**Kick-off: gantry spot welding machine**

Makers of hydrogen electrolysers weld mesh and ribs to large flat plates, and hand guns are too slow and uneven for it. We will build them a gantry spot welding machine, to order, about 12 a year. It is a mid-priced production machine: cost matters, but not ahead of even welds.

**Work**
- Panels are 1,420 x 2,120 mm and lie flat. With their fixture they weigh up to 200 kg.
- A hoist lowers them from above, clear of all overhead parts, onto a surface 700 to 900 mm above the floor.
- They must be located by their edges and held without hand clamps.

**Welding**
- All welding is from above, with 1.8 kN and at least 10 kA at each spot, for up to 0.1 s.
- The weld area is at least 1,300 x 1,900 mm.
- A row at least 900 mm long, with spots no more than 110 mm apart, is due every 4 s.
- Speeds between panel and electrodes: 400 mm/s lengthwise, 200 mm/s across.

**Site**
- Floor space is 6.0 x 5.2 m, height 2.5 m. The mass is below 4.5 t without cabinets.
- The electrical cabinet, designed separately, stands on the right. Its roof is 1,682 mm up, and our cable entry is centred 2,418 mm from the machine's middle. It supplies 500 V at 1 kHz for welding, and its leads end in size 10B connectors.
- Air comes at 0.6 MPa. The chiller gives 70 L/min at 4 bar.

**Safety**
- Stops follow IEC 60204-1, category 1, with buttons on both sides of the machine. A moving part that touches a person must stop before it crushes.
- The operator's screen must swing aside by hand.

**Our shop**
We are a steel fabricator and machine builder. We have no gantry mill for long frames, and our deburring tumbler takes nothing longer than 300 mm.

# The design

Axes: x across the machine, y lengthwise, z up from the floor.

**1. One gun cannot keep the pace.** Ten spots with one gun take ten strokes of 0.9 s and nine moves of 0.5 s, about 13.5 s against the 4 s allowed. So I use a row of twelve guns at 95 mm pitch, 1,045 mm long. The odd guns press first, then the even ones. The worst stroke is therefore 6 x 1.8 = 10.8 kN, and this load sizes table, head and portal.

**2. 1.8 kN must fit in 95 mm.** At 0.5 MPa a single piston needs a bore of 68 mm, so in practice an 80 mm cylinder, whose body fills the whole pitch. A tandem cylinder of bore 50 has a 65 mm body. Its two pistons on a 20 mm rod give (1,963 + 1,649) x 0.5 = 1,806 N. The stroke is 75 mm, and raised tips stand 60 mm above the boards. The remaining 15 mm serves the springs and tip wear. Disc springs under each rod carry 0.9 kN as fitted and 3.8 kN flat, so at 1.8 kN they can still follow the softening metal. A 16 mm pin keeps each gun from turning.

**3. No heavy return cable may move.** A copper table as lower electrode would need a 12 kA return that travels with it. Instead, current goes down one gun, through the panel and up another, 190 mm away. Each of three transformers feeds four guns, two on each pole, and one pair at a time gets its full 12 kA. The panel lies on 20 mm phenolic laminate boards, and a laminate plate and sleeves insulate each gun's copper from its rod.

**4. The panel travels, the portal stands.** A travelling portal would save floor length, but would drag transformers, weld power and cooling water along. The site allows 6 m, so the table runs 2,780 mm on a 5,120 mm bed. Fully forward, it brings the panel out from under the head for the hoist.

**5. The portal must not bow.** The beam is a welded box, 250 x 320 mm, with 20 mm flanges and 15 mm webs: I = 2.8 x 10^8 mm4. At mid-span, 10,800 x 2,300³ / (48 x 210,000 x 2.8 x 10^8) = 0.05 mm. The guns stand 160 mm in front of the front cross rail, and the rails are 170 mm apart. The front rail is thus pressed with 10.8 x 330/170 = 21 kN and the rear one pulled with 10 kN. Four flanged size 35 ball blocks share this.

**6. The table carries the stroke between its ribs.** Its top is 15 mm plate on tubes of 80 x 160 x 4 mm. It spans 303 mm between ribs, and about 1,140 mm of its width is at work, less 130 mm where the drive's hatch is cut. There, 10,800 x 303/4 over 1,010 x 15²/6 gives about 22 MPa. Eight blocks at 580 mm pitch keep a pair near the weld line.

**7. The long axis needs reach and a firm stop.** With a 10 mm lead, 400 mm/s takes 2,400 rpm, at which a ball screw over 2.8 m long would whip. So I take a rack.
- Need: about 1.2 t (estimate) brought to 400 mm/s in 0.2 s takes 2.4 kN.
- Drive: 4.8 N m x 20 / 0.030 m is 3.2 kN, about 3 kN after losses. At 3,000 rpm the speed is 471 mm/s.
- Tooth: module 2, 24 mm wide. 3,000 / (24 x 2 x 0.36) = 174 MPa, and 492 MPa at the 8.5 kN peak. Hence 42CrMo4 with induction-hardened teeth. Root notch, fatigue and flank pressure must still be worked out before release.
- The spring brake holds 8 x 20 / 0.030 = 5.3 kN.

**8. The cross axis is short.** Over 500 mm a 32 x 5 ball screw is stiff and simple. A 2.4 N m servo gives 2.4 x 2π / 0.005 = 3.0 kN, about 2.7 kN after losses, and up to 250 mm/s. An estimated 550 kg at 1 m/s² needs 0.55 kN. Two angular-contact bearings fix the screw at the motor; its far end floats.

**9. Edges hold the panel.** Five air pushers with 20 mm stroke press it against five fixed locators, all with laminate pads. The end pushers seat it before the side ones pinch it. Their own regulator can be turned down for thin plates. Raised tips pass 8 mm above the pushers.

**10. Water and weld power take separate ways.** Twelve guns at 3 L/min and three transformers at 7 make 57 L/min. Water and air cross to the head in the left chain, power and signals in the right one. The table's leads go down the right column, and the pushers' air down the left one, to a third chain on the bed. The cable duct ends on the cabinet's roof with six connectors. Earth has its own wires, since guide balls must not carry it.

**11. Long seats without a gantry mill.** Welding pulls frames out of true. The seats for the guides, the rack and the cross screw are therefore separate bars and pads, with 0.5 mm to grind off after stress relief. How to grind 5.1 m straight in our shop isn't settled; before release we need a guided grinder or an outside shop. Table and head each have one master rail against datum pins; the other follows it.

**Making, at 12 a year**
- Bed, table, columns and beam: S235, sawn or laser-cut and welded. No tooling pays at this volume.
- Columns: two folded 8 mm halves, so that slots are cut in the flat.
- Covers and ducts: sheet, cut and folded. On pieces too long for the tumbler, cut edges that a hand meets get a drawn 0.4 mm chamfer.
- The head's upright walls, front plate, transformer shelf, gun bar and rod guides: aluminium 6061, to keep the moving head light. The carriage plate above them is S235. The gun bar is faced, then drilled and reamed in a jig.
- Current path: copper. Manifolds and supply pipes: stainless steel.
- Bought: rails, rack, screw, servos, reducer, cylinders, valves, transformers, shunts, tips, chains, connectors.

**Assembly and service**
1. Weld, relieve, grind and paint the frames. Level the bed on ten feet; fit rails, rack and stops.
2. Lower the table onto its blocks. Slide the drive in from the front and drop its servo through the hatch under the boards.
3. Fit rack covers, boards, pushers and locators.
4. Erect the columns and bolt on the beam.
5. Build the head on the bench and hang it on its blocks. Slide in the transformer shelf from behind, then fit the shunts.
6. Align the screw to the master rail, then ream and dowel its housings.
7. Fit panels, manifolds, valves, chains, duct, pipes and pendant. Run the lines, test for leaks, level the tips.

Tips pull off a taper. Each gun has its own water taps.

**Check against the brief**
- Panel 1,420 x 2,120 mm, held by its edges: met. About 9 mm of pusher stroke remains.
- 200 kg: met. It adds 2 kN to a table built for 10.8 kN. With both in one span the top sees about 26 MPa; S235 yields at 235 MPa.
- Hoist access: met. Fully forward, the panel stops about 330 mm clear of the head's air tubes, which must stay tied back. With 300 mm less run only about 30 mm would be left, and on the hoist the panel could swing into them. The table's front edge still ends above the bed.
- Surface height: met, 800 mm.
- 1.8 kN: met. The pistons give 1,806 N at 0.5 MPa, and the 0.6 MPa supply leaves room for seal friction. 10 kA, and even welds along the row: to be tested, since some current may bypass the spot. 0.1 s: met. At two pulses in 4 s, 12 kA x 9 V heats a transformer like a steady 24 kVA; it is rated at 60 kVA.
- Weld area: met. The tips reach the boards' 1,400 x 2,100 mm, except right beside the edge pads and up to 75 mm from the boards' edge at the two front pushers, where a lowered gun's holder or hoses would touch. Row: met, 1,045 mm at 95 mm pitch.
- A row in 4 s: four gun moves of 0.45 s, two pulses and a table step come to about 2.5 s. To be tested.
- Speeds: met, with 471 and 250 mm/s available.
- Height: met, 2.22 m. Floor: about 5.4 x 4.6 m without the cabinet and the guard that the stops below call for; whether these fit into 6.0 x 5.2 m too has to be worked out.
- Mass: about 3.55 t, an estimate; to be weighed.
- Cabinet: met, the plate under our duct's leg sits 1,682 mm up, centred at 2,418 mm; it and the leg's side carry three 10B connectors each. Air: met, we use 0.5 of the 0.6 MPa. Water: 57 of the chiller's 70 L/min, but in the supply pipes' 15 mm bore that is 5.4 m/s. Whether 4 bar is enough is to be worked out before release, then tested; if not, pipes and hoses need a wider bore.
- Category 1 stop: the drive brakes before it loses torque. I estimate 25 mm to standstill, and the table's safety edges yield 45 mm. To be tested. Head, guns and pushers have no such edges, and there is no fence: missed there. Before release we must supply an interlocked guard round the machine and the table's whole run, wired to the safety relay's guard input, with the stop buttons and screen within reach from outside. The model does not have this guard yet. The same relay cuts the current of the pushers' valves, whose springs then switch them to draw the pushers back; left to the controller alone, each could go on pressing with 900 N.
- Stop buttons: met, one on the pendant and one behind each column. Screen: met, its arm swings through 170 degrees.
- Cost: not costed; parts and hours must be priced before release.

**Trade-offs still open**
- One flow switch watches the whole return. A single blocked gun changes the flow by only 3 in 57 L/min and may go unseen. Each gun's return needs a flow switch of its own.
- The table runs 240 mm past the bed's far end, so that floor must be kept clear, and the missing guard must enclose it.
- The valve board has no housing. It must get one against spatter and water before release.

design.py (build123d, millimetres) builds the pieces and their assembly, and ends with product, the parts list, where each made piece names the folder of its shop programs. Its other words: bodies: what moves as one, the first standing still; joins: how the copies of a body hold; joints: a tree, each at 0 in the pose drawn; after: joints that move first; holds_by: the pair that keeps a setting, or hand, or load; stops: copies that meet at the end of a range; couples: gears, screws, belts and cables; cables: drawn only; order: each copy with the way it comes from, and how far; show: about six seconds of the product at work; carries: the load of its use; yearly: how many are made in a year; spec: the ratings, loads, sizes and flows of such a product; drives: what moves each axis; tools: tool points with their payload; unit: two parts of one bought reducer or screw; tolerances: datums, sizes and fits that matter, by piece. Part 1 of 6:

FILE: design.py
"""Gantry spot welder: a table runs under a fixed portal, whose head carries a row of twelve air-driven guns."""

import math

from build123d import *


X, Y, Z = Vector(1, 0, 0), Vector(0, 1, 0), Vector(0, 0, 1)
SIDES = (-1, 1)


def row(count, pitch, middle=0):
    return [middle + (k - (count - 1) / 2) * pitch for k in range(count)]


def grid(xs, ys, zs=0):
    """Every point of the given coordinates; each is a number or a list."""
    xs, ys, zs = (v if isinstance(v, (list, tuple)) else [v] for v in (xs, ys, zs))
    return [Vector(x, y, z) for x in xs for y in ys for z in zs]


def polar(r, degrees):
    return r * math.cos(math.radians(degrees)), r * math.sin(math.radians(degrees))


def bolt_circle(d, z=0, angles=(45, 135, 225, 315)):
    return [Vector(*polar(d / 2, a), z) for a in angles]


def shifted(points, x=0, y=0, z=0):
    return [p + Vector(x, y, z) for p in points]


# ---- Standards
PITCH = {3: 0.5, 4: 0.7, 5: 0.8, 6: 1, 8: 1.25, 10: 1.5, 12: 1.75, 16: 2, 20: 2.5}  # ISO 261
TAP_DRILL = {3: 2.5, 4: 3.3, 5: 4.2, 6: 5, 8: 6.8, 10: 8.5, 12: 10.2, 16: 14, 20: 17.5}
CLEAR = {3: 3.4, 4: 4.5, 5: 5.5, 6: 6.6, 8: 9, 10: 11, 12: 13.5, 20: 22}  # ISO 273
COUNTERBORE = {4: 8, 5: 10, 6: 11, 8: 15, 10: 18}
CAP_HEAD = {3: (5.5, 2.5), 4: (7, 3), 5: (8.5, 4), 6: (10, 5), 8: (13, 6), 10: (16, 8), 12: (18, 10), 20: (30, 17)}  # ISO 4762: head, key
WASHER = (13, 24, 2.5)  # ISO 7089 M12
NUT = {5: (8, 4.7), 6: (10, 5.2), 20: (30, 18)}  # ISO 4032: flats, height
CLINCH_HOLE, LEAD_IN = 6.4, 0.5
EDGE_BREAK = 0.4  # on the cut edges that a hand meets
SKIM = 0.5
LIMIT_MARGIN = 10  # past an axis's range, where its limit switch trips

# ---- Profile rails and flanged blocks, size 35 (ISO 12090)
RAIL_W, RAIL_H, RAIL_PITCH, RAIL_SEAT = 34, 29, 80, 17
BLOCK_W, BLOCK_L, BLOCK_H, BLOCK_FLANGE = 100, 112, 48, 18
BLOCK_HOLES = grid(row(2, 62), row(2, 82))
DATUM_PIN, DATUM_PIN_OUT = (10, 24), 6  # each axis has a master rail; it and its blocks lie against these pins
RAIL_DATUM, BLOCK_DATUM = ((w + DATUM_PIN[0]) / 2 for w in (RAIL_W, BLOCK_W))

# ---- Table; its datum is the middle of its top face
TABLE_W, TABLE_L, TOP_T = 1750, 2400, 15
TABLE = Vector(0, -1080, 780)
TABLE_RANGE = (-800, 1980)  # from where a hoist lifts the work clear of the head to its near edge under the guns
FRAME_W, FRAME_L = 1720, 2380
FRAME_TUBE, RUNNER_TUBE = (80, 160, 4), (50, 150, 5)  # wide, high, wall
FRAME_Z = -TOP_T - FRAME_TUBE[1]
RIB_Y = row(5, 383)
RUNNER_L, BLOCK_PAD = 1900, (120, 140, 35 - SKIM)
PAD_Z = FRAME_Z - RUNNER_TUBE[1] - BLOCK_PAD[2]
RAIL_X, TABLE_BLOCK_Y = row(2, 1380), row(4, 580)
GROMMET_X, GROMMET_D = row(2, 940), 40
EDGE_L, EDGE_Z, EDGE_SCREW_X = 1760, -50, row(4, 500)
EDGE_H, EDGE_DEPTH = 30, 70  # it yields 45 after it has switched
STRIKER_T, STRIKER_H, STRIKER_NOSE, STRIKER_ROOT = 20, 253, (-1000, -795), (-1180, -737)
STRIP_W, STRIP_PITCH = 20, 50
SIDE_STRIP_L, SIDE_STRIPS = 2240, grid(row(2, 1530), 25)
END_STRIP_L, END_STRIPS = 1460, grid(0, row(2, 2230, 20))
SHORT_STRIP_L = 250
SHORT_STRIP = Vector(-564, END_STRIPS[0].Y + (STRIP_W + SHORT_STRIP_L) / 2 + 1)
WORK_Z, BOARD_Y = 20, (-1010, 1090)
NARROW_BOARD_X, WIDE_BOARD_X = (-680, -486), (-484, 720)
BOARD_SCREW_Y = (-770, -150, 360, 1040)
NARROW_BOARD_HOLES, WIDE_BOARD_HOLES = grid((-632, -563), BOARD_SCREW_Y), grid((-393, 632), BOARD_SCREW_Y)
BOARD_SINK, COUNTERSUNK_HEAD = 21, 17.92  # ISO 10642 M8
FIXTURE_HOLES = [Vector(-567, 205), Vector(-400, -730), Vector(-400, -675), Vector(505, -975), Vector(632, -735)]
LIFTING_HOLES, DRIVE_HATCH = grid(row(2, 1220), row(2, 1380)), (130, 210)  # under the boards
TABLE_EARTH, CHAIN_PAD = Vector(-439, -480), (70, 40, 8)

# ---- Pushers and locators: place on the table, and the way in which each faces. The work, 1420 x 2120, overhangs the boards
PUSHERS = [*((Vector(SIDE_STRIPS[0].X, y), X) for y in (-950, 0, 800)), *((Vector(x, END_STRIPS[0].Y), Y) for x in (-400, 550))]
LOCATORS = [*((Vector(SIDE_STRIPS[1].X, y), -X) for y in (-850, 150, 850)), *((Vector(x, END_STRIPS[1].Y), -Y) for x in (-550, 600))]
PUSHER_FOOT_X, PUSHER_FOOT_W, PUSHER_FOOT_T = (-45, 35), 124, 12
PUSHER_X, PUSHER_W, PUSHER_STROKE, PUSHER_FACE = (-40, 35), 60, 20, 47
PUSHER_AXIS = PUSHER_FOOT_T + PUSHER_W / 2
PUSHER_FOOT_HOLES, PUSHER_HOLES = grid(0, row(2, 2 * STRIP_PITCH)), grid((-32, 27), 0)
PAD, PAD_AXIS = (15, 56, 40), WORK_Z + 12  # the pads reach 8 below the work's edge
PAD_HOLE_Y, PAD_SEAT = row(2, 24), 8
LOCATOR_X, LOCATOR_W, LOCATOR_H = (-18, 22), 60, PAD_AXIS + PAD[2] / 2
PUSHER_VALVE, TUBE_WAY = Vector(-600, 990, -TOP_T), Vector(-718, 1080)
LANE_Z, TEE_H = 8, 22
SIDE_LANES, END_LANES, FRONT_LANES = (-862, -844), (-828, -817), (-1188, -1170)  # the side pushers' tubes, and the end pushers' along the side and the front
TUBE_TEES = [*((Vector(x, y), Y) for y in (-190, 610) for x in SIDE_LANES), *((Vector(-620, y), X) for y in FRONT_LANES)]
TUBE_TIES = [*((Vector(SIDE_STRIPS[0].X, y), X) for y in (400, -400)), (Vector(50, END_STRIPS[0].Y), Y)]
TIE_LOOP, TIE_LOOP_X, TIE_T, TIE_MOUNT = 24, -24, 2, (22, 14, 14)

# ---- Bed
BED_Y = (-3200, 1920)
BED_L, BED_MIDDLE = BED_Y[1] - BED_Y[0], sum(BED_Y) / 2
BED_TUBE, CROSS_TUBE, SILL_TUBE, RACK_TUBE = (100, 200, 8), (100, 150, 5), (150, 100, 8), (100, 50, 6)
SEAT, TABLE_RAIL_PINS = (70, 30 - SKIM), grid([y for middle in row(2, BED_L / 2) for y in row(4, 800, middle)], RAIL_DATUM)
SEAT_Z = TABLE.Z + PAD_Z - BLOCK_H
BED_Z = SEAT_Z - SEAT[1] - BED_TUBE[1]
CROSS_L, CROSS_TOP = 2 * RAIL_X[1] - BED_TUBE[0], 326
SILL_L, SILL_Y = 2640, (25, 225)
CROSS_Y = (-3020, -2720, -1950, -1180, -410, *SILL_Y, 1050, 1870)
DECK_T, NOSE_DECK_L, END_CAP_T = 3, 460, 4
DECK_L, DECK_Z = (BED_L - NOSE_DECK_L) / 2, CROSS_TOP + DECK_T
DECK_Y = [BED_Y[0], *(BED_Y[0] + NOSE_DECK_L + k * DECK_L for k in range(3))]
DECK_WAY, LEAD_WAY = 95, 20
FOOT_Y, FOOT_REACH, FOOT_T = (-3050, -1950, -850, 550, 1770), 100, 20
STOP_X, STOP_Y = row(2, 640), (-3000, SILL_Y[1])
STOP_PAD, STOP_BLOCK, STOP_SEAT = (130, 170, 20), (90, 90, 50), 25
STOP_HOLES = grid(row(2, 62), row(2, 62))
BUFFER_D, BUFFER_L, BUFFER_STUD = 40, 30, 12
TABLE_LIMITS = [TABLE.Y + nose + end + side * LIMIT_MARGIN for side, nose, end in zip(SIDES, STRIKER_NOSE, TABLE_RANGE)]
TABLE_SWITCHES = grid(STOP_X[1], (TABLE_LIMITS[0], TABLE_LIMITS[0] + 90, TABLE_LIMITS[1]), DECK_Z)
SWITCH, SWITCH_HOLES = (50, 18, 18), row(2, 20, 10)

MODULE, PINION_TEETH, BACKLASH, PRESSURE_ANGLE = 2, 30, 0.12, 20
PINION_R = MODULE * PINION_TEETH / 2
RACK_TEETH, RACK_W, RACK_H, RACK_SEAT = 470, 24, 24, 17
RACK_L = RACK_TEETH * MODULE * math.pi
RACK_HOLE_X = -14  # from the pitch line
RACK_HOLES, RACK_PINS = grid(RACK_HOLE_X, row(24, 125)), grid(RACK_HOLE_X, row(4, 750))
DRIVE_Y = -915  # on the table
RACK_BAR_X, RACK_Z = -80, CROSS_TOP + RACK_TUBE[1] - SKIM
RACK_Y = TABLE.Y + DRIVE_Y + 94 * MODULE * math.pi  # a whole number of teeth from the pinion
COVER_T, COVER_L, COVER_SCREW_X = 2, 1700, -34
COVER_Y, COVER_SCREW_Y = row(2, COVER_L + 2, BED_Y[0] + COVER_L + 1), row(5, 390)
SPINE_W, SPINE_T, POST_L, POST_D, POST_THREAD = 190, 20, 135, 32, 24
POST_HOLES, POST_HOLE_D = grid(row(2, 100), row(2, 170)), 15
DRIVE_PLATE = (140, 210, 20)
REDUCER_Z = FRAME_Z - SPINE_T - POST_L
REDUCER_RATIO, REDUCER_W, REDUCER_L, REDUCER_PILOT, REDUCER_CIRCLE = 20, 115, 135, 80, 100
OUTPUT_D, OUTPUT_L = 25, TABLE.Z + REDUCER_Z - RACK_Z
KEY = (8, 7, 40)  # DIN 6885 A
PINION_HUB, PINION_L = 44, 45
PINION_GUARD, PINION_GUARD_T = ((-22, DRIVE_PLATE[0] / 2), 140, (-95, -2)), 2
SKIRT_Z = RACK_H - OUTPUT_L + 8  # 3 above the rack's cover
PINION_GUARD_SCREWS = grid(DRIVE_PLATE[0] / 2, row(2, 50), -DRIVE_PLATE[2] / 2)
KEYWAY_TOP = OUTPUT_D / 2 + 3.3
PINION_WASHER = (36, 5)
TABLE_SERVO = dict(flange=100, length=180, pilot=95, circle=115, screw=8)  # 1.5 kW with brake
CROSS_SERVO = dict(flange=80, length=175, pilot=70, circle=90, screw=5)  # 750 W
SERVO_SHAFT, SERVO_SHAFT_L, SERVO_FLANGE_T = 19, 35, 10

# ---- Portal; the beam's datum is the middle of its underside
PORTAL_W, COLUMN_W, COLUMN_T, COLUMN_R = 2550, 250, 8, 16
COLUMN_X = row(2, PORTAL_W - COLUMN_W)
BEAM = Vector(0, COLUMN_W / 2, 1780)
FLANGE_T = 25
COLUMN_Z = BED_Z + 2 * FLANGE_T
COLUMN_H = BEAM.Z - FLANGE_T - COLUMN_Z
COLUMN_FOOT, COLUMN_PAD, COLUMN_WAY = (290, 450), (320, 470), 100
FOOT_BOLTS, FOOT_DOWELS = grid((-115, -30, 30, 115), row(2, 360)), grid(0, row(2, 410))
CAP_BOLTS, CAP_DOWELS = grid(row(2, 100), row(2, 150)), grid(row(2, 100), 0)
EARTH_STUD, LUG_T, LUG_END = Vector(120, 0), 2, Vector(-35, 0, 5)  # under the pad
GUSSET_X, GUSSET = row(2, 144), (12, 90, 420)
COLUMN_SLOT, COLUMN_SLOT_Z = (128, 38), 1730
COLUMN_HOLES = grid(row(2, 124), -COLUMN_W / 2, (935, 1605))
COLUMN_SMALL_HOLES = grid(row(2, 43), -COLUMN_W / 2, row(2, 18, 1415))
STATION, STATION_AT, STATION_HOLES, STATION_FOOT_T = (68, 68, 52), Vector(0, COLUMN_W / 2, 1100), row(2, 84), 4  # a stop button behind each column
CARD, CARD_Z = (218, 305), 1220
BEAM_H, CHORD_T, WEB_T, BEAM_RIB_T = 320, 20, 15, 10
WEB_H, WEB_CORNER = BEAM_H - 2 * CHORD_T, 40
BEAM_RIB_X = row(5, 500)
BROW = ((250, 150), (870, 20))  # along the beam, and how far its top plate stands out there
CROSS_RAIL_L, CROSS_RAIL_Y, RAIL_PAD = 1760, row(2, 170), (70, 20 - SKIM)
CROSS_RAIL_PINS = grid(row(4, 560), RAIL_DATUM)
CROSS_TRAVEL, CROSS_OVERRUN, CROSS_STOP, CROSS_STOP_SEAT = 250, 25, (40, 64, 56), 35
CROSS_STOP_X = [side * (CROSS_TRAVEL + CROSS_OVERRUN + BUFFER_L + CROSS_STOP[0]) for side in SIDES]
CROSS_STOP_HOLES = grid(0, row(2, 40))

# ---- Cross drive; places on the beam's near face are from the floor
SCREW_Y, SCREW_Z = -70, 1895
SCREW_D, SCREW_LEAD, SCREW_X = 32, 5, (-458, 415)
FIXED_BEARING, FLOATING_BEARING = (25, 52, 15), (20, 47, 14)  # 7205 and 6204
FIXED_JOURNAL, SCREW_END, LOCK_NUT_L = 52, (20, 27), 20
MOTOR_MOUNT_X, FIXED_HOUSING_X, FLOATING_HOUSING_X = (-592, -572), (-490, -450), (407, 437)
HOUSINGS_X = (MOTOR_MOUNT_X, FIXED_HOUSING_X, FLOATING_HOUSING_X)
HOUSING_W, HOUSING_FOOT, HOUSING_FOOT_T = 90, 200, 25
HOUSING_SCREWS, HOUSING_DOWELS = row(2, 134), row(2, 174)
MOTOR_PAD_X, BEARING_PAD_X, HOUSING_PAD_T = (-600, -445), (402, 442), 20 - SKIM
CAP_D, CAP_T, CAP_SPIGOT, CAP_GAP, CAP_CIRCLE = 84, 9.5, 2.5, 0.5, 68
COUPLING_D, COUPLING_X = 56, (-578, -512)
NUT_D, NUT_L, NUT_FLANGE = 50, 52, (80, 12)  # DIN 69051, 32 x 5
NUT_HOLES = bolt_circle(65, 0, (0, 45, 135, 180, 225, 315))
NUT_BRACKET, NUT_BRACKET_FOOT = (44, 70), (100, 40)
NUT_BRACKET_HOLES = grid(row(2, 70), row(2, 40))
HOOD_X, HOOD_Z, HOOD_REACH, HOOD_T = (-435, 392), (1908, 1960, 1990), 125, 2
HOOD_SCREWS = grid(row(3, 380, sum(HOOD_X) / 2), 0, 1978)
SWITCH_RAIL, SWITCH_RAIL_AT = (700, 40, 20, 3), Vector(806, 0, 1898)
SWITCH_RAIL_SCREW_X = row(3, 330)

# ---- Head; its datum is the middle of the gun row, and its heights are from the floor
HEAD = Vector(-80, -120, 0)
HEAD_RANGE = (-CROSS_TRAVEL - HEAD.X, CROSS_TRAVEL - HEAD.X)
HEAD_W, HEAD_Y = 1160, (-190, 390)
CARRIAGE_T, CARRIAGE_FRONT = 25 - SKIM, -48
CARRIAGE_Z = BEAM.Z - RAIL_PAD[1] - BLOCK_H - CARRIAGE_T
HEAD_BLOCKS = grid(row(2, 920), [y + BEAM.Y - HEAD.Y for y in CROSS_RAIL_Y])
BAR_Y, BAR_Z = (HEAD_Y[0], 60), (1196, 1236)
CHEEK_X, CHEEK_T = row(4, 380), 20
CHEEK_TOP_Y, CHEEK_BAR_Y, CHEEK_SHELF_Y = (-20, 80, 245, 370), (-150, -60, 30), (110, 350)
CHEEK_WINDOWS = (((-160, -50), (1300, 1600)), ((110, 330), (1320, 1610)))
HEAD_EARTH = Vector(0, 30, 1480)
SHELF_Y, SHELF_T = (70, HEAD_Y[1]), 20
HEAD_PLATE_T, HEAD_PLATE_Z = 12, (1090, 1270)
HEAD_PLATE_SCREW_X = [-548, *(x for middle in row(6, 164) for x in row(2, 46, middle)), 548]
PANEL_T, PANEL_Z = 5, (1271, 1641)
PANEL_SCREWS = grid(CHEEK_X, 0, (1286, 1605))
PANEL_TIES, HEAD_PLATE_TIES = grid(row(3, 380), 0, PANEL_SCREWS[0].Z), grid(row(2, 1096), 0, 1105)
SLOT, SLOT_X, LOW_SLOT_Z, HIGH_SLOT_Z = (130, 36), row(6, 160), 1326, 1518
BACK_COVER_T = 2
GUARD_T, GUARD_Z, GUARD_DEPTH, LEFT_GUARD_W, RIGHT_GUARD_W = 2, (1092, 1636), 100, 197, 138
GUARD_SCREW_Y, GUARD_SCREW_Z, GUARD_LIP = 20, (1260, 1575), 32
GUARD_SLOT, GUARD_SLOT_AT = (160, 56), (-105, 1207)
TROUGH_L, TROUGH_T, TROUGH_Y, TROUGH_Z = 1260, 3, (-215, -52), (1643, 1845)
TROUGH_SLOT, TROUGH_SLOT_X, TROUGH_SLOT_Z = (220, 34), (-460, -150, 150, 460), 1692
TROUGH_DROP, TROUGH_DROP_X, TROUGH_DROP_Y = (200, 26), (-440, 0, 440), -174
TROUGH_SCREWS = grid(CHEEK_X, -172)
DOG_T, DOG_AT, DOG_HOLES, DOG_FLAG = 6, Vector(535, 98), grid(row(2, 30, -10), -38), (260, 290)
CROSS_LIMITS = [DOG_AT.X + edge + side * (CROSS_TRAVEL + LIMIT_MARGIN) for side, edge in zip(SIDES, DOG_FLAG)]
CROSS_SWITCHES = grid((CROSS_LIMITS[0], 590, CROSS_LIMITS[1]), 0, 1850)  # the far limit stands at the end of the full travel

# ---- Guns
GUNS, GUN_PITCH, GUN_STROKE = 12, 95, 75
TIP_GAP = 60  # raised tips pass 8 above the pushers; the rest of the stroke is for the springs and the tip's wear
GUN_X = row(GUNS, GUN_PITCH)
TIP_D, TIP_L, TIP_FACE, TIP_NOSE, TIP_BORE = 16, 45, 6, 9, (8, 31)  # ISO 5184, 16 x 45
TAPER, TAPER_GAUGE, TAPER_L, TAPER_GRIP = 1 / 10, 15.5, 20, 0.03  # ISO 1089
TIP_Z = TABLE.Z + WORK_Z + TIP_GAP
HOLDER_D, HOLDER_L, HOLDER_Z = 25, 95, TIP_Z + TIP_L - TAPER_L
SOCKET_L, CHAMBER, TUBE_SEAT, PORT_Z = 22, (9, 36), (5.1, 55), (30, 50)
PORT_FLAT, PORT_FLAT_Z = 10.5, (22, 58)  # the barbs' rings seal on it
PORT_THREAD, PORT_DRILL_L = (8, 1, 9), 13  # size, pitch, depth
WATER_TUBE, WATER_TUBE_TOP = (5, 0.5, 53), 46
CLAMP_W, CLAMP_Y, CLAMP_T, CLAMP_SLIT, CLAMP_SCREW_X = 80, (-28, 85), 35, 2, 25
CLAMP_Z = HOLDER_Z + HOLDER_L - CLAMP_T
FOLLOWER_W, FOLLOWER_Y, FOLLOWER_H, INSULATOR_T = 72, (-70, 45), 55, 10
FOLLOWER_Z = CLAMP_Z + CLAMP_T + INSULATOR_T
FOLLOWER_HOLES, FOLLOWER_SEAT = grid(row(2, 50), 32), 25
SHOULDER, SHOULDER_THREAD = (8, 20), (6, 11)  # ISO 7379
SPRING_SEAT, SPRING_L = 19, 12
RETAINER_SEAT = SPRING_SEAT + SPRING_L - SHOULDER[1]
SLEEVE_FLANGE, SLEEVE_SHANK, SLEEVE_HOLE = (14, 2), (9.8, 4.5), 10
ROD_D, ROD_FLATS = 20, 17
GUIDE_PIN, GUIDE_PIN_AT, PIN_BUSH = (16, 310), Vector(25, -50), (18, 25)  # it keeps the gun from turning; the bush is ISO 3547
GUIDE_D, GUIDE_L, GUIDE_FLANGE, GUIDE_BORE = 45, 106, (84, 12), 22
PILOT_D, PILOT_L, BOSS_L = 40, 8, 29  # ISO 15552, bore 50
BUSH, BUSH_GRIP, BUSH_CLOSING, SCRAPER = (26, 30), 0.07, 0.04, (28, 5)
CYLINDER_W, CYLINDER_L, CYLINDER_BORE, PISTON_L = 65, 270, 50, 20
CHAMBER_Z, CYLINDER_COVER_Z, CYLINDER_PORT_Z, THROTTLE_L = (30, 150), (3, 125, 246), (15, 129, 146, 258), 16
CYLINDER_HOLES = grid(row(2, 46.5), row(2, 46.5))  # ISO 15552, bore 50
SHUNT_W, SHUNT_T, SHUNT_Y, SHUNT_ROPE, SHUNT_SLACK = 60, 10, (45, 100), 16, 35
SHUNT_HOLES = grid(row(2, 30), 65)

# ---- Weld power
TRANSFORMER_X, TRANSFORMER_Y, TRANSFORMER = row(3, 4 * GUN_PITCH), 230, (200, 260, 290)
TRANSFORMER_HOLES, TRANSFORMER_FOOT_T = grid(row(2, 236), row(2, 200)), 15
TERMINAL, TERMINAL_X, TERMINAL_Y, TERMINAL_Z = (60, 70), 45, 250, 1170
TERMINAL_HOLES = grid(TERMINAL_X, row(2, 36, TERMINAL_Y))
BUSBAR_T, STAND_OFF = 15, Vector(GUN_PITCH, 125)
TRANSFORMER_BARBS, TRANSFORMER_BARB_L = grid(row(2, 150), 100), 40

# ---- Water and air on the head
MANIFOLD_TUBE, MANIFOLD_L, MANIFOLD_END_T, MANIFOLD_Z = (30, 50, 6), 976, 12, 1135
MANIFOLD_PITCH = 34  # return in front, supply behind
MANIFOLD_Y = [HEAD_Y[0] - HEAD_PLATE_T - MANIFOLD_TUBE[0] / 2 - k * MANIFOLD_PITCH for k in (1, 0)]
TAP_X, TAP_THREAD, TAP_L, INLET_THREAD = row(GUNS, 80, -20), (10, 1), 55, (20, 1.5)
BRANCH_X, BRANCH_THREAD = (-340, -20, 380), (12, 1.5)  # one branch to each transformer
TAB, TAB_X, TAB_HOLE, HANGER_T = (30, 42, 6), row(2, 690), 27, 3
VALVE_PITCH, VALVE_BASE, VALVE_H = 23, (25, 62), 35
UPPER_VALVES, UPPER_BANKS = 7, grid(row(2, 310), TROUGH_Y[0], 1743)
LOWER_VALVES, LOWER_BANK = 15, Vector(-42, HEAD_Y[0] - PANEL_T, 1425)
PUSHER_VALVES, SPARE_VALVES = 2, {"Upper": (0, 13), "Lower": (2, 7, 12)}
AIR_UNIT, AIR_UNIT_OFF = Vector(600, HEAD_Y[0] - PANEL_T, 1478), -62
FILTER_X, OILER_X, REGULATOR_X, TEE_X = 72, -80, -180, (-275, -340)
AIR_UNIT_HOLES, AIR_BRACKET_T = grid((0, REGULATOR_X), 0, (-85, 100)), 6
BOARD, BOARD_AT, SPACER_L = (160, 90, 1.6), Vector(225, HEAD_Y[0] - PANEL_T, 1570), 10
BOARD_R, BOARD_HOLE_D = 3, 3.2
COIL_PLUGS = [*grid([x for middle in row(2, 74) for x in row(7, 8, middle)], 34), *grid(row(8, 8, -37) + row(7, 8, 37), -34)]
SENSOR_PLUGS, BUS_PLUG = grid(row(7, 9, 44), row(2, 8)), Vector(-70, 0)
BOARD_HOLES, BUS_WAY, BUS_WAY_D = grid(row(3, 74), row(2, 78)), Vector(400, 0, 1615), 25

# ---- Cable chains: pitch, height, width; a bend is six links. Each is drawn as a fixed and a moving run
BEAM_CHAIN, TABLE_CHAIN, CHAIN_WALL, CHAIN_END = (78, 74, 100), (55, 50, 100), 8, 90
BEAM_CHAIN_R, TABLE_CHAIN_R = (chain[0] / 2 / math.sin(math.radians(15)) for chain in (BEAM_CHAIN, TABLE_CHAIN))
CHAIN_Y, CHAIN_Z, CHAIN_FOOT_T = -228, 1985, 5
LEFT_BEND_X, LEFT_LINKS = -325, (7, 3)
RIGHT_BEND_X, RIGHT_LINKS = 235, (8, 2)
CHAIN_END_HOLES = grid(-CHAIN_END + 20, row(2, 40))
CHAIN_FOOT_HOLES = grid(-CHAIN_END + 20, row(2, 144))
CHAIN_BRACKET_T, CHAIN_BRACKET_W = 8, 44
CHAIN_BRACKET_HOLES = grid(row(2, 24), 0, 45)
TABLE_BEND, TABLE_LINKS = Vector(-445, -2411, DECK_Z + TABLE_CHAIN[1] / 2 + TABLE_CHAIN_R), (9, 35, 6)

# ---- Overhead duct
DUCT_X, DUCT_Y, DUCT_Z, DUCT_T = (962, 2350), (-300, -150), (1946, 2016), 2
LEG_W, LEG_Y, LEG_Z = 135, (DUCT_Y[0], -40), 1690
STAY_X, STAY_T, STAY_H, STAY_FOOT = (1030, 1190), 8, 60, 66
STAY_HOLES, DUCT_EARTH = grid(48, 0, row(2, 34)), Vector(STAY_T, -90)
DUCT_DROP, DUCT_DROP_AT = (150, 60), Vector(1180, DUCT_Y[1] - 45, DUCT_Z[0] + DUCT_T)
LID_X, STRAP, STRAP_X = 1290, (25, 5), row(3, 500, 1820)
CABINET_BOLTS = grid(row(2, 112), row(2, 200))
SOCKET_CUT, SOCKET_HOLES = (68, 34), grid(row(2, 83), row(2, 32))  # size 10B bulkhead housing
SOCKET_Y, SOCKET_PLATE_T, CABINET_EARTHS = row(3, 80), 8, grid(40, (-50, -30, 30, 50))
MAIN_EARTH = Vector(-15, 40)
POWER_PLATE, POWER_WINDOW, POWER_Z = (124, 240), (100, 210), 1765
LEG_TIES = grid(DUCT_X[1], row(3, 85, -140), 1930)

# ---- Supply pipes: water back, water in, air
PIPE_D, PIPE_WALL, PIPE_R, PIPE_TOP, PIPE_RUN, PIPE_THREAD = 20, 2.5, 40, 2175, 290, (20, 1.5, 14)
WATER_PIPES, PIPE_TAIL = (Vector(-1150, CHAIN_Y - 20, 1975), Vector(-1110, CHAIN_Y + 20, 1975)), 70
AIR_PIPE = Vector(-1020, CHAIN_Y, 2058)
PIPE_BRACKET_X, PIPE_BRACKET_Z, PIPE_BRACKET_T = (-1195, -990), 2078, 4
PIPE_BRACKET_HOLES = grid((-1130, -1020), 0, PIPE_BRACKET_Z - 32)
PIPE_EAR, PIPE_EAR_HOLES = (34, 78, 5), grid(0, (48, 68))
LEVERS = {"return cock": (Y, (0, 90)), "supply cock": (Y, (-90, 0)), "air cock": (X, (-90, 0))}  # way and range; along y is open
STRAINER_TAILS = (Vector(40, 0, -56), Vector(0, 40, -56))  # the table's outlet
SOLENOID, SOLENOID_HOLES = Vector(-735, 200, BEAM.Z + BEAM_H), grid(0, row(2, 64))

# ---- Pendant
WALL_JOINT = Vector(-PORTAL_W / 2, 178, 1590)
WALL_JOINT_HOLES = grid(0, row(2, 56), (-55, 120))
PIVOT = WALL_JOINT + Vector(-70, 0, 30)
ARM_L, ARM_RISE, ARM_D, ARM_WALL, ARM_SOCKET = 400, 40, 48, 3, (45, 100)
ARM_SCREW_X = (60, 85)  # the first pins the tube, the second clamps it
PENDANT_RANGE, DOOR_RANGE, LOCK_RANGE = (-100, 70), (0, 100), (0, 90)
PENDANT, PENDANT_T, PENDANT_DROP, PENDANT_TURN, DOOR_T = (450, 130, 330), 2, 50, 28, 2
ELBOW_HOLES, ELBOW_WAY = grid(row(2, 64), row(2, 64)), 42
ROOF_W, ROOF_T, HANDLE_BACKING = 110, 6, (30, 305, 4)
SCREEN_CUT, SCREEN_Z = (258, 186), 35
SCREEN_HOLES = grid(row(2, 276), 0, row(2, 150, SCREEN_Z))
BUTTONS = grid(row(4, 80), 0, -118)
HANDLE_D, HANDLE_L, HANDLE_OUT, HANDLE_R, HANDLE_Y, HANDLE_THREAD = 16, 280, 64, 32, 30, 14
HINGE_Z, KNUCKLE = row(2, 180), Vector(5, -DOOR_T - 5)
LOCK, CAM_Y, CAM_T, CAM_SQUARE = Vector(-175, 0, -15), 20, 4, 8


# ======== Features, used inside BuildPart

ON_END = (Align.CENTER, Align.CENTER, Align.MIN)


def pose(point, way=Z, across=None):
    """The place at a point whose z runs along way, and whose x along across."""
    return Plane(origin=point, z_dir=way, x_dir=across or (Y if abs(way.X) > 0.9 else X)).location


def span(size):
    return size if isinstance(size, (tuple, list)) else (-size / 2, size / 2)


def block(x, y, z, mode=Mode.ADD):
    """A cuboid; each size is (from, to), or a width about the origin."""
    spans = [span(size) for size in (x, y, z)]
    with Locations(tuple(sum(s) / 2 for s in spans)):
        Box(*(abs(s[1] - s[0]) for s in spans), mode=mode)


def rods(points, d, length, way=Z, mode=Mode.ADD):
    with Locations(*(pose(p, way) for p in points)):
        Cylinder(d / 2, length, align=ON_END, mode=mode)


def rod(point, d, length, way=Z):
    rods([point], d, length, way)


def hexagon(point, flats, length, way=Z, mode=Mode.ADD):
    with BuildSketch(pose(point, way)) as section:
        RegularPolygon(flats / 2, 6, major_radius=False)
    extrude(section.sketch, length, mode=mode)


def holes(points, d, depth, way=Z):
    """Plain holes from the points along way; at a thread's size, tapped through."""
    rods(points, d, depth, way, Mode.SUBTRACT)


def drilled(points, d, depth, way=Z):
    """Blind holes that end in the drill's point."""
    holes(points, d, depth, way)
    with Locations(*(pose(Vector(p) + way * depth, way) for p in points)):
        Cone(d / 2, 0, 0.3 * d, align=ON_END, mode=Mode.SUBTRACT)


def tapped(points, size, depth, way=Z):
    """Blind threads, drilled three pitches deeper."""
    holes(points, size, depth, way)
    drilled(points, TAP_DRILL[size], depth + math.ceil(3 * PITCH[size]), way)


def counterbored(points, size, seat, height, way=Z):
    """Screw holes from the mating face; the head bears at seat."""
    holes(points, CLEAR[size], seat, way)
    holes([Vector(p) + way * seat for p in points], COUNTERBORE[size], height - seat, way)


def lead_ins(points, d, way=Z):
    with Locations(*(pose(p, way) for p in points)):
        Cone(d / 2 + LEAD_IN, d / 2, LEAD_IN, align=ON_END, mode=Mode.SUBTRACT)


def slots(points, size, depth, way=Z):
    with BuildSketch(*(pose(p, way) for p in points)) as outlines:
        SlotOverall(*size)
    extrude(outlines.sketch, depth, dir=way, mode=Mode.SUBTRACT)


def plate(x, y, t, r=0, plane=Plane.XY, mode=Mode.ADD):
    """A rectangle with corners of radius r, raised from a plane."""
    (x0, x1), (y0, y1) = span(x), span(y)
    with BuildSketch(plane) as outline:
        with Locations(((x0 + x1) / 2, (y0 + y1) / 2)):
            RectangleRounded(x1 - x0, y1 - y0, r) if r else Rectangle(x1 - x0, y1 - y0)
    extrude(outline.sketch, t, dir=plane.z_dir, mode=mode)


def prism(corners, t, plane=Plane.XY, mode=Mode.ADD):
    """A polygon raised from a plane; a third number rounds its corner."""
    with BuildSketch(plane) as outline:
        Polygon(*(c[:2] for c in corners), align=None)
        for corner in corners:
            if len(corner) > 2:
                fillet(outline.vertices().sort_by_distance((*corner[:2], 0))[0], corner[2])
    extrude(outline.sketch, t, dir=plane.z_dir, mode=mode)


def break_edges(edges, size):
    """Chamfers those at which two faces meet square; size 0 leaves the blank as it is cut."""
    def square(edge):
        normals = [face.normal_at(edge @ 0.5) for face in edge.topo_parent.faces() if edge in face.edges()]
        return abs(normals[0].dot(normals[-1])) < 0.01

    if size:
        chamfer(edges.filter_by(square), size)


def both_sides(half):
    """An outline from its half at positive x."""
    return [*half, *((-c[0], *c[1:]) for c in reversed(half))]


def folded(line, t, length, plane, r=None):
    """Sheet with square bends of inside radius r; the metal lies to the left of the line."""
    r, points = r or t, [Vector(*p) for p in line]
    lefts = [Z.cross((b - a).normalized()) for a, b in zip(points, points[1:])]
    near, far = [line[0]], [tuple(points[0] + lefts[0] * t)[:2]]
    for point, before, after in zip(points[1:], lefts, lefts[1:]):
        outside = before.cross(after).Z > 0
        near.append((point.X, point.Y, r + t * outside))
        far.append((*tuple(point + (before + after) * t)[:2], r + t * (not outside)))
    prism([*near, line[-1], tuple(points[-1] + lefts[-1] * t)[:2], *reversed(far)], length, plane)


def tube_radius(size):
    return 1.5 * size[2]  # EN 10210


def box_tube(size, length, r=None):
    """Hollow section along x, about the origin."""
    (w, h, wall), r, end = size, tube_radius(size) if r is None else r, Plane.YZ.offset(-length / 2)
    plate(w, h, length, r, end)
    plate(w - 2 * wall, h - 2 * wall, length, max(r - wall, 0), end, Mode.SUBTRACT)


def turned(profile):
    """A body of revolution about z from (diameter, z) corners."""
    with BuildSketch(Plane.XZ) as half:
        Polygon(*((d / 2, z) for d, z in profile), align=None)
    revolve(half.sketch, Axis.Z)


def ring(bore, d, z0, z1):
    turned([(bore, z0), (d, z0), (d, z1), (bore, z1)])


def bent(corners, r, d, wall=0):
    """Rod or tube along a line with bends of radius r."""
    with BuildLine() as path:
        FilletPolyline(*corners, radius=r)
    with BuildSketch(pose(corners[0], (Vector(corners[1]) - Vector(corners[0])).normalized())) as section:
        Circle(d / 2)
        if wall:
            Circle(d / 2 - wall, mode=Mode.SUBTRACT)
    sweep(section.sketch, path.wire())


ORIGIN = [Vector()]


# ======== Bed


def rail_holes(length):
    return row(round(length / RAIL_PITCH), RAIL_PITCH)


def make_bed_beam(edge=EDGE_BREAK):
    with BuildPart() as beam:
        box_tube(BED_TUBE, BED_L)
        break_edges(beam.edges(), edge)
        holes(grid(0, 0, -BED_TUBE[1] / 2), 6, BED_TUBE[2])  # vent
    return beam.part


def make_bed_end_cap():
    with BuildPart() as cap:
        plate(BED_TUBE[0] - 8, BED_TUBE[1] - 8, END_CAP_T, 8)
    return cap.part


def make_cross_member():
    with BuildPart() as member:
        box_tube(CROSS_TUBE, CROSS_L)
        holes(grid(0, 0, -CROSS_TUBE[1] / 2), 6, CROSS_TUBE[2])  # vent
    return member.part


def make_sill(edge=EDGE_BREAK):
    with BuildPart() as sill:
        box_tube(SILL_TUBE, SILL_L)
        break_edges(sill.edges(), edge)
    return sill.part


def rail_seat(edge, pins=()):
    with BuildPart() as seat:
        block(BED_L, SEAT[0], (-SEAT[1], 0))
        break_edges(seat.edges().filter_by(Plane.YZ), edge)
        tapped(grid(rail_holes(BED_L), 0), 8, 16, -Z)
        if pins:
            holes(pins, DATUM_PIN[0], SEAT[1], -Z)
    return seat.part


def make_rail_seat(edge=EDGE_BREAK):
    return rail_seat(edge)


def make_master_rail_seat(edge=EDGE_BREAK):
    return rail_seat(edge, TABLE_RAIL_PINS)


def make_rack_bar(edge=EDGE_BREAK):
    """It lies along the bed with its x toward the far end; rack and covers are screwed to its top wall."""
    def on_top(points):
        return [Vector(p.Y - BED_MIDDLE, RACK_BAR_X - p.X, top) for p in points]

    top = RACK_TUBE[1] / 2
    with BuildPart() as bar:
        box_tube(RACK_TUBE, BED_L)
        block(BED_L, RACK_TUBE[0], (top - SKIM, top), Mode.SUBTRACT)
        break_edges(bar.edges(), edge)
        holes(on_top(shifted(RACK_HOLES, -PINION_R, RACK_Y)), 6, RACK_TUBE[2], -Z)
        holes(on_top(shifted(RACK_PINS, -PINION_R, RACK_Y)), 8, RACK_TUBE[2], -Z)
        holes(on_top(p for y in COVER_Y for p in shifted(grid(COVER_SCREW_X, COVER_SCREW_Y), RACK_BAR_X, y)), 6, RACK_TUBE[2], -Z)
    return bar.part


def make_rack_cover(edge=EDGE_BREAK):
    with BuildPart() as cover:
        folded([(-46, 0), (-15, 0), (-15, RACK_H + 3), (54, RACK_H + 3)], COVER_T, COVER_L, Plane.XZ.offset(-COVER_L / 2))
        break_edges(cover.edges(), edge)
        holes(grid(COVER_SCREW_X, COVER_SCREW_Y), 7, COVER_T)
    return cover.part


LEFT_DECK_X = (-CROSS_L / 2, RACK_BAR_X - RACK_TUBE[0] / 2)
RIGHT_DECK_X = (RACK_BAR_X + RACK_TUBE[0] / 2, CROSS_L / 2)
TABLE_CHAIN_FIXED_Y = TABLE_BEND.Y + (TABLE_LINKS[1] + TABLE_LINKS[2]) * TABLE_CHAIN[0]
TABLE_CHAIN_MOVING_Y = TABLE_BEND.Y + TABLE_LINKS[0] * TABLE_CHAIN[0]


def table_chain_holes(last_pin, pattern=CHAIN_END_HOLES):
    return [Vector(TABLE_BEND.X + p.Y, last_pin - p.X) for p in pattern]


STOPS, DECK_WAY_AT, LEAD_WAYS = grid(STOP_X, STOP_Y, CROSS_TOP), Vector(TABLE_BEND.X - 110, BEAM.Y, DECK_Z), shifted(TABLE_SWITCHES, SWITCH[0])


def deck(across, k, edge):
    """The k-th panel from the front; the stop pads pass through it to their cross members."""
    origin = Vector(0, DECK_Y[k], CROSS_TOP)
    with BuildPart() as panel:
        plate(across, (0, DECK_Y[k + 1] - DECK_Y[k] - 4), DECK_T, 2)
        for stop in STOPS:
            plate(STOP_PAD[0] + 4, STOP_PAD[1] + 4, DECK_T, 5, Plane(stop - origin), Mode.SUBTRACT)
        break_edges(panel.edges().filter_by(Plane.XY), edge)
        holes([DECK_WAY_AT - origin], DECK_WAY, DECK_T, -Z)
        holes(shifted(LEAD_WAYS, *-origin), LEAD_WAY, DECK_T, -Z)
        holes([switch + X * x - origin for switch in TABLE_SWITCHES for x in SWITCH_HOLES], 3, DECK_T, -Z)
        holes(table_chain_holes(TABLE_CHAIN_FIXED_Y - DECK_Y[k], CHAIN_FOOT_HOLES), 7, DECK_T)
    return panel.part


def make_left_nose_deck(edge=EDGE_BREAK):
    return deck(LEFT_DECK_X, 0, edge)


def make_right_nose_deck(edge=EDGE_BREAK):
    return deck(RIGHT_DECK_X, 0, edge)


def make_left_deck(edge=EDGE_BREAK):
    return deck(LEFT_DECK_X, 1, edge)


def make_right_deck(edge=EDGE_BREAK):
    return deck(RIGHT_DECK_X, 1, edge)


def make_left_far_deck(edge=EDGE_BREAK):
    return deck(LEFT_DECK_X, 2, edge)


def make_right_far_deck(edge=EDGE_BREAK):
    return deck(RIGHT_DECK_X, 2, edge)


def make_foot_plate():
    with BuildPart() as foot:
        plate((-BED_TUBE[0] / 2, FOOT_REACH + 45), 120, FOOT_T, 15)
        holes(grid(FOOT_REACH, 0), 20, FOOT_T)
    return foot.part


def make_column_pad(edge=EDGE_BREAK):
    with BuildPart() as pad:
        plate(*COLUMN_PAD, FLANGE_T, 15)
        break_edges(pad.edges(), edge)
        holes(FOOT_BOLTS, 20, FLANGE_T)
        holes([EARTH_STUD], 8, FLANGE_T)
        holes(FOOT_DOWELS, 16, FLANGE_T)
        holes(ORIGIN, COLUMN_WAY, FLANGE_T)
    return pad.part


def make_stop_pad():
    with BuildPart() as pad:
        plate(*STOP_PAD, 5)
        holes(STOP_HOLES, 10, STOP_PAD[2])
    return pad.part


def make_stop_block():
    w, length, h = STOP_BLOCK
    with BuildPart() as stop:
        plate(w, length, h, 5)
        counterbored(STOP_HOLES, 10, STOP_SEAT, h)
        holes(grid(0, 0, h), 40, 8, -Z)
        for side in SIDES:
            tapped(grid(0, side * length / 2, h / 2), 10, BUFFER_STUD + 3, Y * -side)
    return stop.part


# ======== Table


def make_table_top(edge=EDGE_BREAK):
    slot = (-STRIP_W / 2, STRIP_W / 2 + 0.6)  # each strip lies against one side
    with BuildPart() as top:
        plate(TABLE_W, TABLE_L, TOP_T, 3)
        break_edges(top.edges(), edge)
        for strip in SIDE_STRIPS:
            plate(slot, SIDE_STRIP_L + 2, TOP_T, plane=Plane(strip), mode=Mode.SUBTRACT)
        for strip in END_STRIPS:
            plate(END_STRIP_L + 2, slot, TOP_T, plane=Plane(strip), mode=Mode.SUBTRACT)
        plate(slot, SHORT_STRIP_L + 2, TOP_T, plane=Plane(SHORT_STRIP), mode=Mode.SUBTRACT)
        holes([TUBE_WAY], 30, TOP_T)
        break_edges(top.edges().group_by(Axis.Z)[-1], edge)
        holes([*NARROW_BOARD_HOLES, *WIDE_BOARD_HOLES, TABLE_EARTH], 8, TOP_T)
        plate(*DRIVE_HATCH, TOP_T, 12, Plane((0, DRIVE_Y)), Mode.SUBTRACT)
        holes(LIFTING_HOLES, 16, TOP_T)
        holes(grid(row(2, 2 * RAIL_X[1] - 2 * BLOCK_HOLES[-1].Y), [y + side * BLOCK_HOLES[-1].X for y in TABLE_BLOCK_Y for side in SIDES]), 20, TOP_T)  # way in for the inner block screws
        holes([PUSHER_VALVE + Vector(p.X, p.Z, TOP_T) for p in bank_holes(PUSHER_VALVES)], 5, TOP_T)
    return top.part


def tapped_strip(length, edge):
    threads = grid(row(int(length / STRIP_PITCH), STRIP_PITCH), 0, TOP_T)
    with BuildPart() as strip:
        block(length, STRIP_W, (0, TOP_T))
        break_edges(strip.edges().filter_by(Plane.YZ), edge)
        holes(threads, 8, TOP_T, -Z)
        lead_ins(threads, 8, -Z)
    return strip.part


def make_side_strip(edge=EDGE_BREAK):
    return tapped_strip(SIDE_STRIP_L, edge)


def make_end_strip(edge=EDGE_BREAK):
    return tapped_strip(END_STRIP_L, edge)


def make_short_strip(edge=EDGE_BREAK):
    return tapped_strip(SHORT_STRIP_L, edge)


def mitred_tube(length, edge):
    """Frame tube whose long side is toward -y."""
    w, h, _ = FRAME_TUBE
    box_tube(FRAME_TUBE, length)
    prism(both_sides([(length / 2 + 1, -w / 2 - 1), (length / 2 - w - 1, w / 2 + 1)]), 2 * h, Plane.XY.offset(-h), Mode.INTERSECT)
    if edge:
        mitres = [faces().filter_by(Axis(Vector(), X * side + Y))[0] for side in SIDES]
        fillet([rim for mitre in mitres for rim in mitre.outer_wire().edges()], 0.75 * edge)


def make_table_side_tube(edge=EDGE_BREAK):
    with BuildPart() as tube:
        mitred_tube(FRAME_L, edge)
    return tube.part


def make_table_end_tube(edge=EDGE_BREAK):
    w, h, wall = FRAME_TUBE
    with BuildPart() as tube:
        mitred_tube(FRAME_W, edge)
        holes(grid(GROMMET_X, -w / 2), GROMMET_D, w, Y)
        holes(grid(EDGE_SCREW_X, -w / 2, EDGE_Z - FRAME_Z - h / 2), 4, wall, Y)
    return tube.part


def make_table_rib(edge=EDGE_BREAK):
    w, h, wall = FRAME_TUBE
    with BuildPart() as rib:
        box_tube(FRAME_TUBE, FRAME_W - 2 * w)
        break_edges(rib.edges(), edge)
        holes(grid(0, 0, -h / 2), 6, wall)  # vent
    return rib.part


def make_chain_pad():
    with BuildPart() as pad:
        plate(*CHAIN_PAD, 5)
        holes([Vector(p.Y, 0) for p in CHAIN_END_HOLES], 6, CHAIN_PAD[2])
    return pad.part


def make_runner(edge=EDGE_BREAK):
    with BuildPart() as runner:
        box_tube(RUNNER_TUBE, RUNNER_L)
        break_edges(runner.edges(), edge)
    return runner.part


def block_pad(pins=()):
    with BuildPart() as pad:
        plate(*BLOCK_PAD)
        holes(BLOCK_HOLES, 12, BLOCK_PAD[2])
        if pins:
            holes(pins, DATUM_PIN[0], BLOCK_PAD[2])
    return pad.part


def make_block_pad():
    return block_pad()


def make_master_block_pad():
    return block_pad(grid(0, BLOCK_DATUM))


def make_striker(edge=EDGE_BREAK):
    (front, back), (root_front, root_back) = ([y - STRIKER_NOSE[0] for y in ends] for ends in (STRIKER_NOSE, STRIKER_ROOT))
    with BuildPart() as striker:
        prism([(front, 0), (back, 0), (back, 60), (root_back, STRIKER_H - 20), (root_back, STRIKER_H), (root_front, STRIKER_H), (front, 60)], STRIKER_T)
        break_edges(striker.edges().filter_by(Plane.XY), edge)
    return striker.part


def make_drive_spine(edge=EDGE_BREAK):
    """The drive shifts in its wide screw holes to set the backlash, and comes out to the front; its servo lifts through the hatch."""
    with BuildPart() as spine:
        plate(SPINE_W, (-TABLE_L / 2 - DRIVE_Y, RIB_Y[0] + FRAME_TUBE[0] / 2 - DRIVE_Y), SPINE_T, 3)
        plate((-REDUCER_W / 2 - 7.5, SPINE_W), REDUCER_W + 10, SPINE_T, 10, mode=Mode.SUBTRACT)
        break_edges(spine.edges().filter_by(Plane.XY), edge)
        holes(POST_HOLES, POST_HOLE_D, SPINE_T)
    return spine.part


def make_drive_post():
    with BuildPart() as post:
        rod(Vector(), POST_D, POST_L)
        tapped(ORIGIN, 12, POST_THREAD)
        tapped(grid(0, 0, POST_L), 12, POST_THREAD, -Z)
    return post.part


def make_drive_plate():
    t = DRIVE_PLATE[2]
    with BuildPart() as drive:
        plate(*DRIVE_PLATE, 12)
        holes(POST_HOLES, CLEAR[12], t)
        holes(bolt_circle(REDUCER_CIRCLE), CLEAR[10], t)
        holes(ORIGIN, REDUCER_PILOT, t)
        lead_ins(grid(0, 0, t), REDUCER_PILOT, -Z)
        for side in SIDES:
            tapped([Vector(side * p.X, p.Y, p.Z + t) for p in PINION_GUARD_SCREWS], 6, 12, X * -side)
    return drive.part


def make_pinion_guard():
    """It is open toward the rack only, and passes its teeth at 6."""
    ((mouth, wall), w, (floor, top)), t = PINION_GUARD, PINION_GUARD_T
    back, relief = wall + t, 2 * t + 1
    with BuildPart() as hood:
        folded([(mouth, -w / 2), (back, -w / 2), (back, w / 2), (mouth, w / 2)], t, -DRIVE_PLATE[2] - 2 - floor - relief, Plane.XY.offset(floor + relief))
        folded([(mouth, floor), (back, floor), (back, top)], t, w - 2 * relief, Plane.XZ.offset(relief - w / 2))
        holes(PINION_GUARD_SCREWS, 7, t, X)
    return hood.part


def make_guard_skirt():
    """From the drive plate's other edge it closes the guard above the rack's cover."""
    ((mouth, wall), w, (_, top)), t = PINION_GUARD, PINION_GUARD_T
    back, end = wall + t, 1 - mouth
    with BuildPart() as skirt:
        folded([(end, -w / 2), (back, -w / 2), (back, w / 2), (end, w / 2)], t, -DRIVE_PLATE[2] - 2 - SKIRT_Z, Plane.XY.offset(SKIRT_Z))
        block((wall, back), w - 4 * t - 2, (SKIRT_Z, top))
        holes(PINION_GUARD_SCREWS, 7, t, X)
    return skirt.part


def make_pinion_blank(bore=OUTPUT_D):
    d = 2 * (PINION_R + MODULE)
    with BuildPart() as blank:
        turned([(bore, 0), (d, 0), (d, RACK_H), (PINION_HUB + 2, RACK_H), (PINION_HUB, RACK_H + 1), (PINION_HUB, PINION_L - 1), (PINION_HUB - 2, PINION_L), (bore, PINION_L)])
        lead_ins(ORIGIN, bore)
        lead_ins(grid(0, 0, PINION_L), bore, -Z)
    return blank.part

def make_pinion():
    base, root, tip = PINION_R * math.cos(math.radians(PRESSURE_ANGLE)), PINION_R - 1.25 * MODULE, PINION_R + MODULE + 0.2

    def involute(r):
        return math.tan(math.acos(base / r)) - math.acos(base / r)

    def half_gap(r):
        return math.degrees((MODULE * math.pi / 2 + BACKLASH) / 2 / PINION_R + involute(r) - involute(PINION_R))

    radii = [base + (tip - base) * k / 5 for k in range(6)]
    with BuildSketch() as gap:
        with BuildLine():
            for side in SIDES:
                Spline(*(polar(r, side * half_gap(r)) for r in radii))
                Line(polar(root, side * half_gap(base)), polar(base, side * half_gap(base)))
            for r, angle in ((root, half_gap(base)), (tip, half_gap(tip))):
                ThreePointArc(polar(r, -angle), (r, 0), polar(r, angle))
        make_face()
    blank = make_pinion_blank()
    with BuildPart() as pinion:
        add(blank)
        with BuildSketch():
            with PolarLocations(0, PINION_TEETH, 180 / PINION_TEETH):
                add(gap.sketch)
        extrude(amount=RACK_H, dir=Z, mode=Mode.SUBTRACT)
        block((0, KEYWAY_TOP), KEY[0], (0, PINION_L), Mode.SUBTRACT)
    return pinion.part


def make_pinion_washer():
    with BuildPart() as washer:
        ring(CLEAR[10], PINION_WASHER[0], 0, PINION_WASHER[1])
    return washer.part


def work_board(across, screws):
    """It insulates the work, which carries the current from gun to gun, from the table."""
    with BuildPart() as board:
        plate(across, BOARD_Y, WORK_Z)
        with Locations(*shifted(screws, z=WORK_Z)):
            CounterSinkHole(CLEAR[8] / 2, BOARD_SINK / 2, WORK_Z, 90)
        holes(FIXTURE_HOLES, 12, WORK_Z)
    return board.part


def make_narrow_board():
    return work_board(NARROW_BOARD_X, NARROW_BOARD_HOLES)


def make_wide_board():
    return work_board(WIDE_BOARD_X, WIDE_BOARD_HOLES)


def make_insulating_sleeve():
    (flange, flange_t), (shank, shank_l) = SLEEVE_FLANGE, SLEEVE_SHANK
    with BuildPart() as sleeve:
        turned([(CLEAR[6], -shank_l), (shank - 1, -shank_l), (shank, LEAD_IN - shank_l), (shank, 0), (flange, 0), (flange, flange_t), (CLEAR[6], flange_t)])
    return sleeve.part


def make_pusher_foot():
    with BuildPart() as foot:
        plate(PUSHER_FOOT_X, PUSHER_FOOT_W, PUSHER_FOOT_T, 4)
        holes(PUSHER_FOOT_HOLES, CLEAR[8], PUSHER_FOOT_T)
        counterbored(shifted(PUSHER_HOLES, z=PUSHER_FOOT_T), 6, 5, PUSHER_FOOT_T, -Z)
    return foot.part


def make_locator():
    (back, front), ear, body = LOCATOR_X, PUSHER_FOOT_W / 2, LOCATOR_W / 2
    with BuildPart() as locator:
        prism(both_sides([(ear, 0), (ear, PUSHER_FOOT_T), (body, PUSHER_FOOT_T, 11), (body, LOCATOR_H)]), front - back, Plane.YZ.offset(back))
        holes(PUSHER_FOOT_HOLES, CLEAR[8], PUSHER_FOOT_T)
        tapped(grid(front, PAD_HOLE_Y, PAD_AXIS), 5, 10, -X)
    return locator.part


def make_edge_pad():
    t, w, h = PAD
    with BuildPart() as pad:
        plate(w, h, t, 3)
        counterbored(grid(PAD_HOLE_Y, 0), 5, PAD_SEAT, t)
    return pad.part


# ======== Portal


def column_half(side):
    half = side * COLUMN_W / 2
    folded([(half, 0), (half, half), (-half, half), (-half, 0)], COLUMN_T, COLUMN_H, Plane.XY, COLUMN_R)


def make_column_front(edge=EDGE_BREAK):
    with BuildPart() as half:
        column_half(-1)
        slots(grid(0, -COLUMN_W / 2, COLUMN_SLOT_Z - COLUMN_Z), COLUMN_SLOT, COLUMN_T, Y)
        break_edges(half.edges(Select.LAST), edge)
        for d, points in ((8, COLUMN_HOLES), (5, COLUMN_SMALL_HOLES)):
            holes(shifted(points, z=-COLUMN_Z), d, COLUMN_T, Y)
            lead_ins(shifted(points, z=-COLUMN_Z), d, Y)
    return half.part


def column_back():
    station = STATION_AT - Z * COLUMN_Z
    column_half(1)
    holes(shifted(grid(0, 0, STATION_HOLES), *station), 4, COLUMN_T, -Y)
    holes([station], 16, COLUMN_T, -Y)


def make_left_column_back():
    joint = Vector(-COLUMN_W / 2, WALL_JOINT.Y - BEAM.Y, WALL_JOINT.Z - COLUMN_Z)
    with BuildPart() as half:
        column_back()
        holes(shifted(WALL_JOINT_HOLES, *joint), 8, COLUMN_T, X)
        holes([joint], 25, COLUMN_T, X)  # pendant cable
    return half.part


def make_right_column_back():
    with BuildPart() as half:
        column_back()
    return half.part
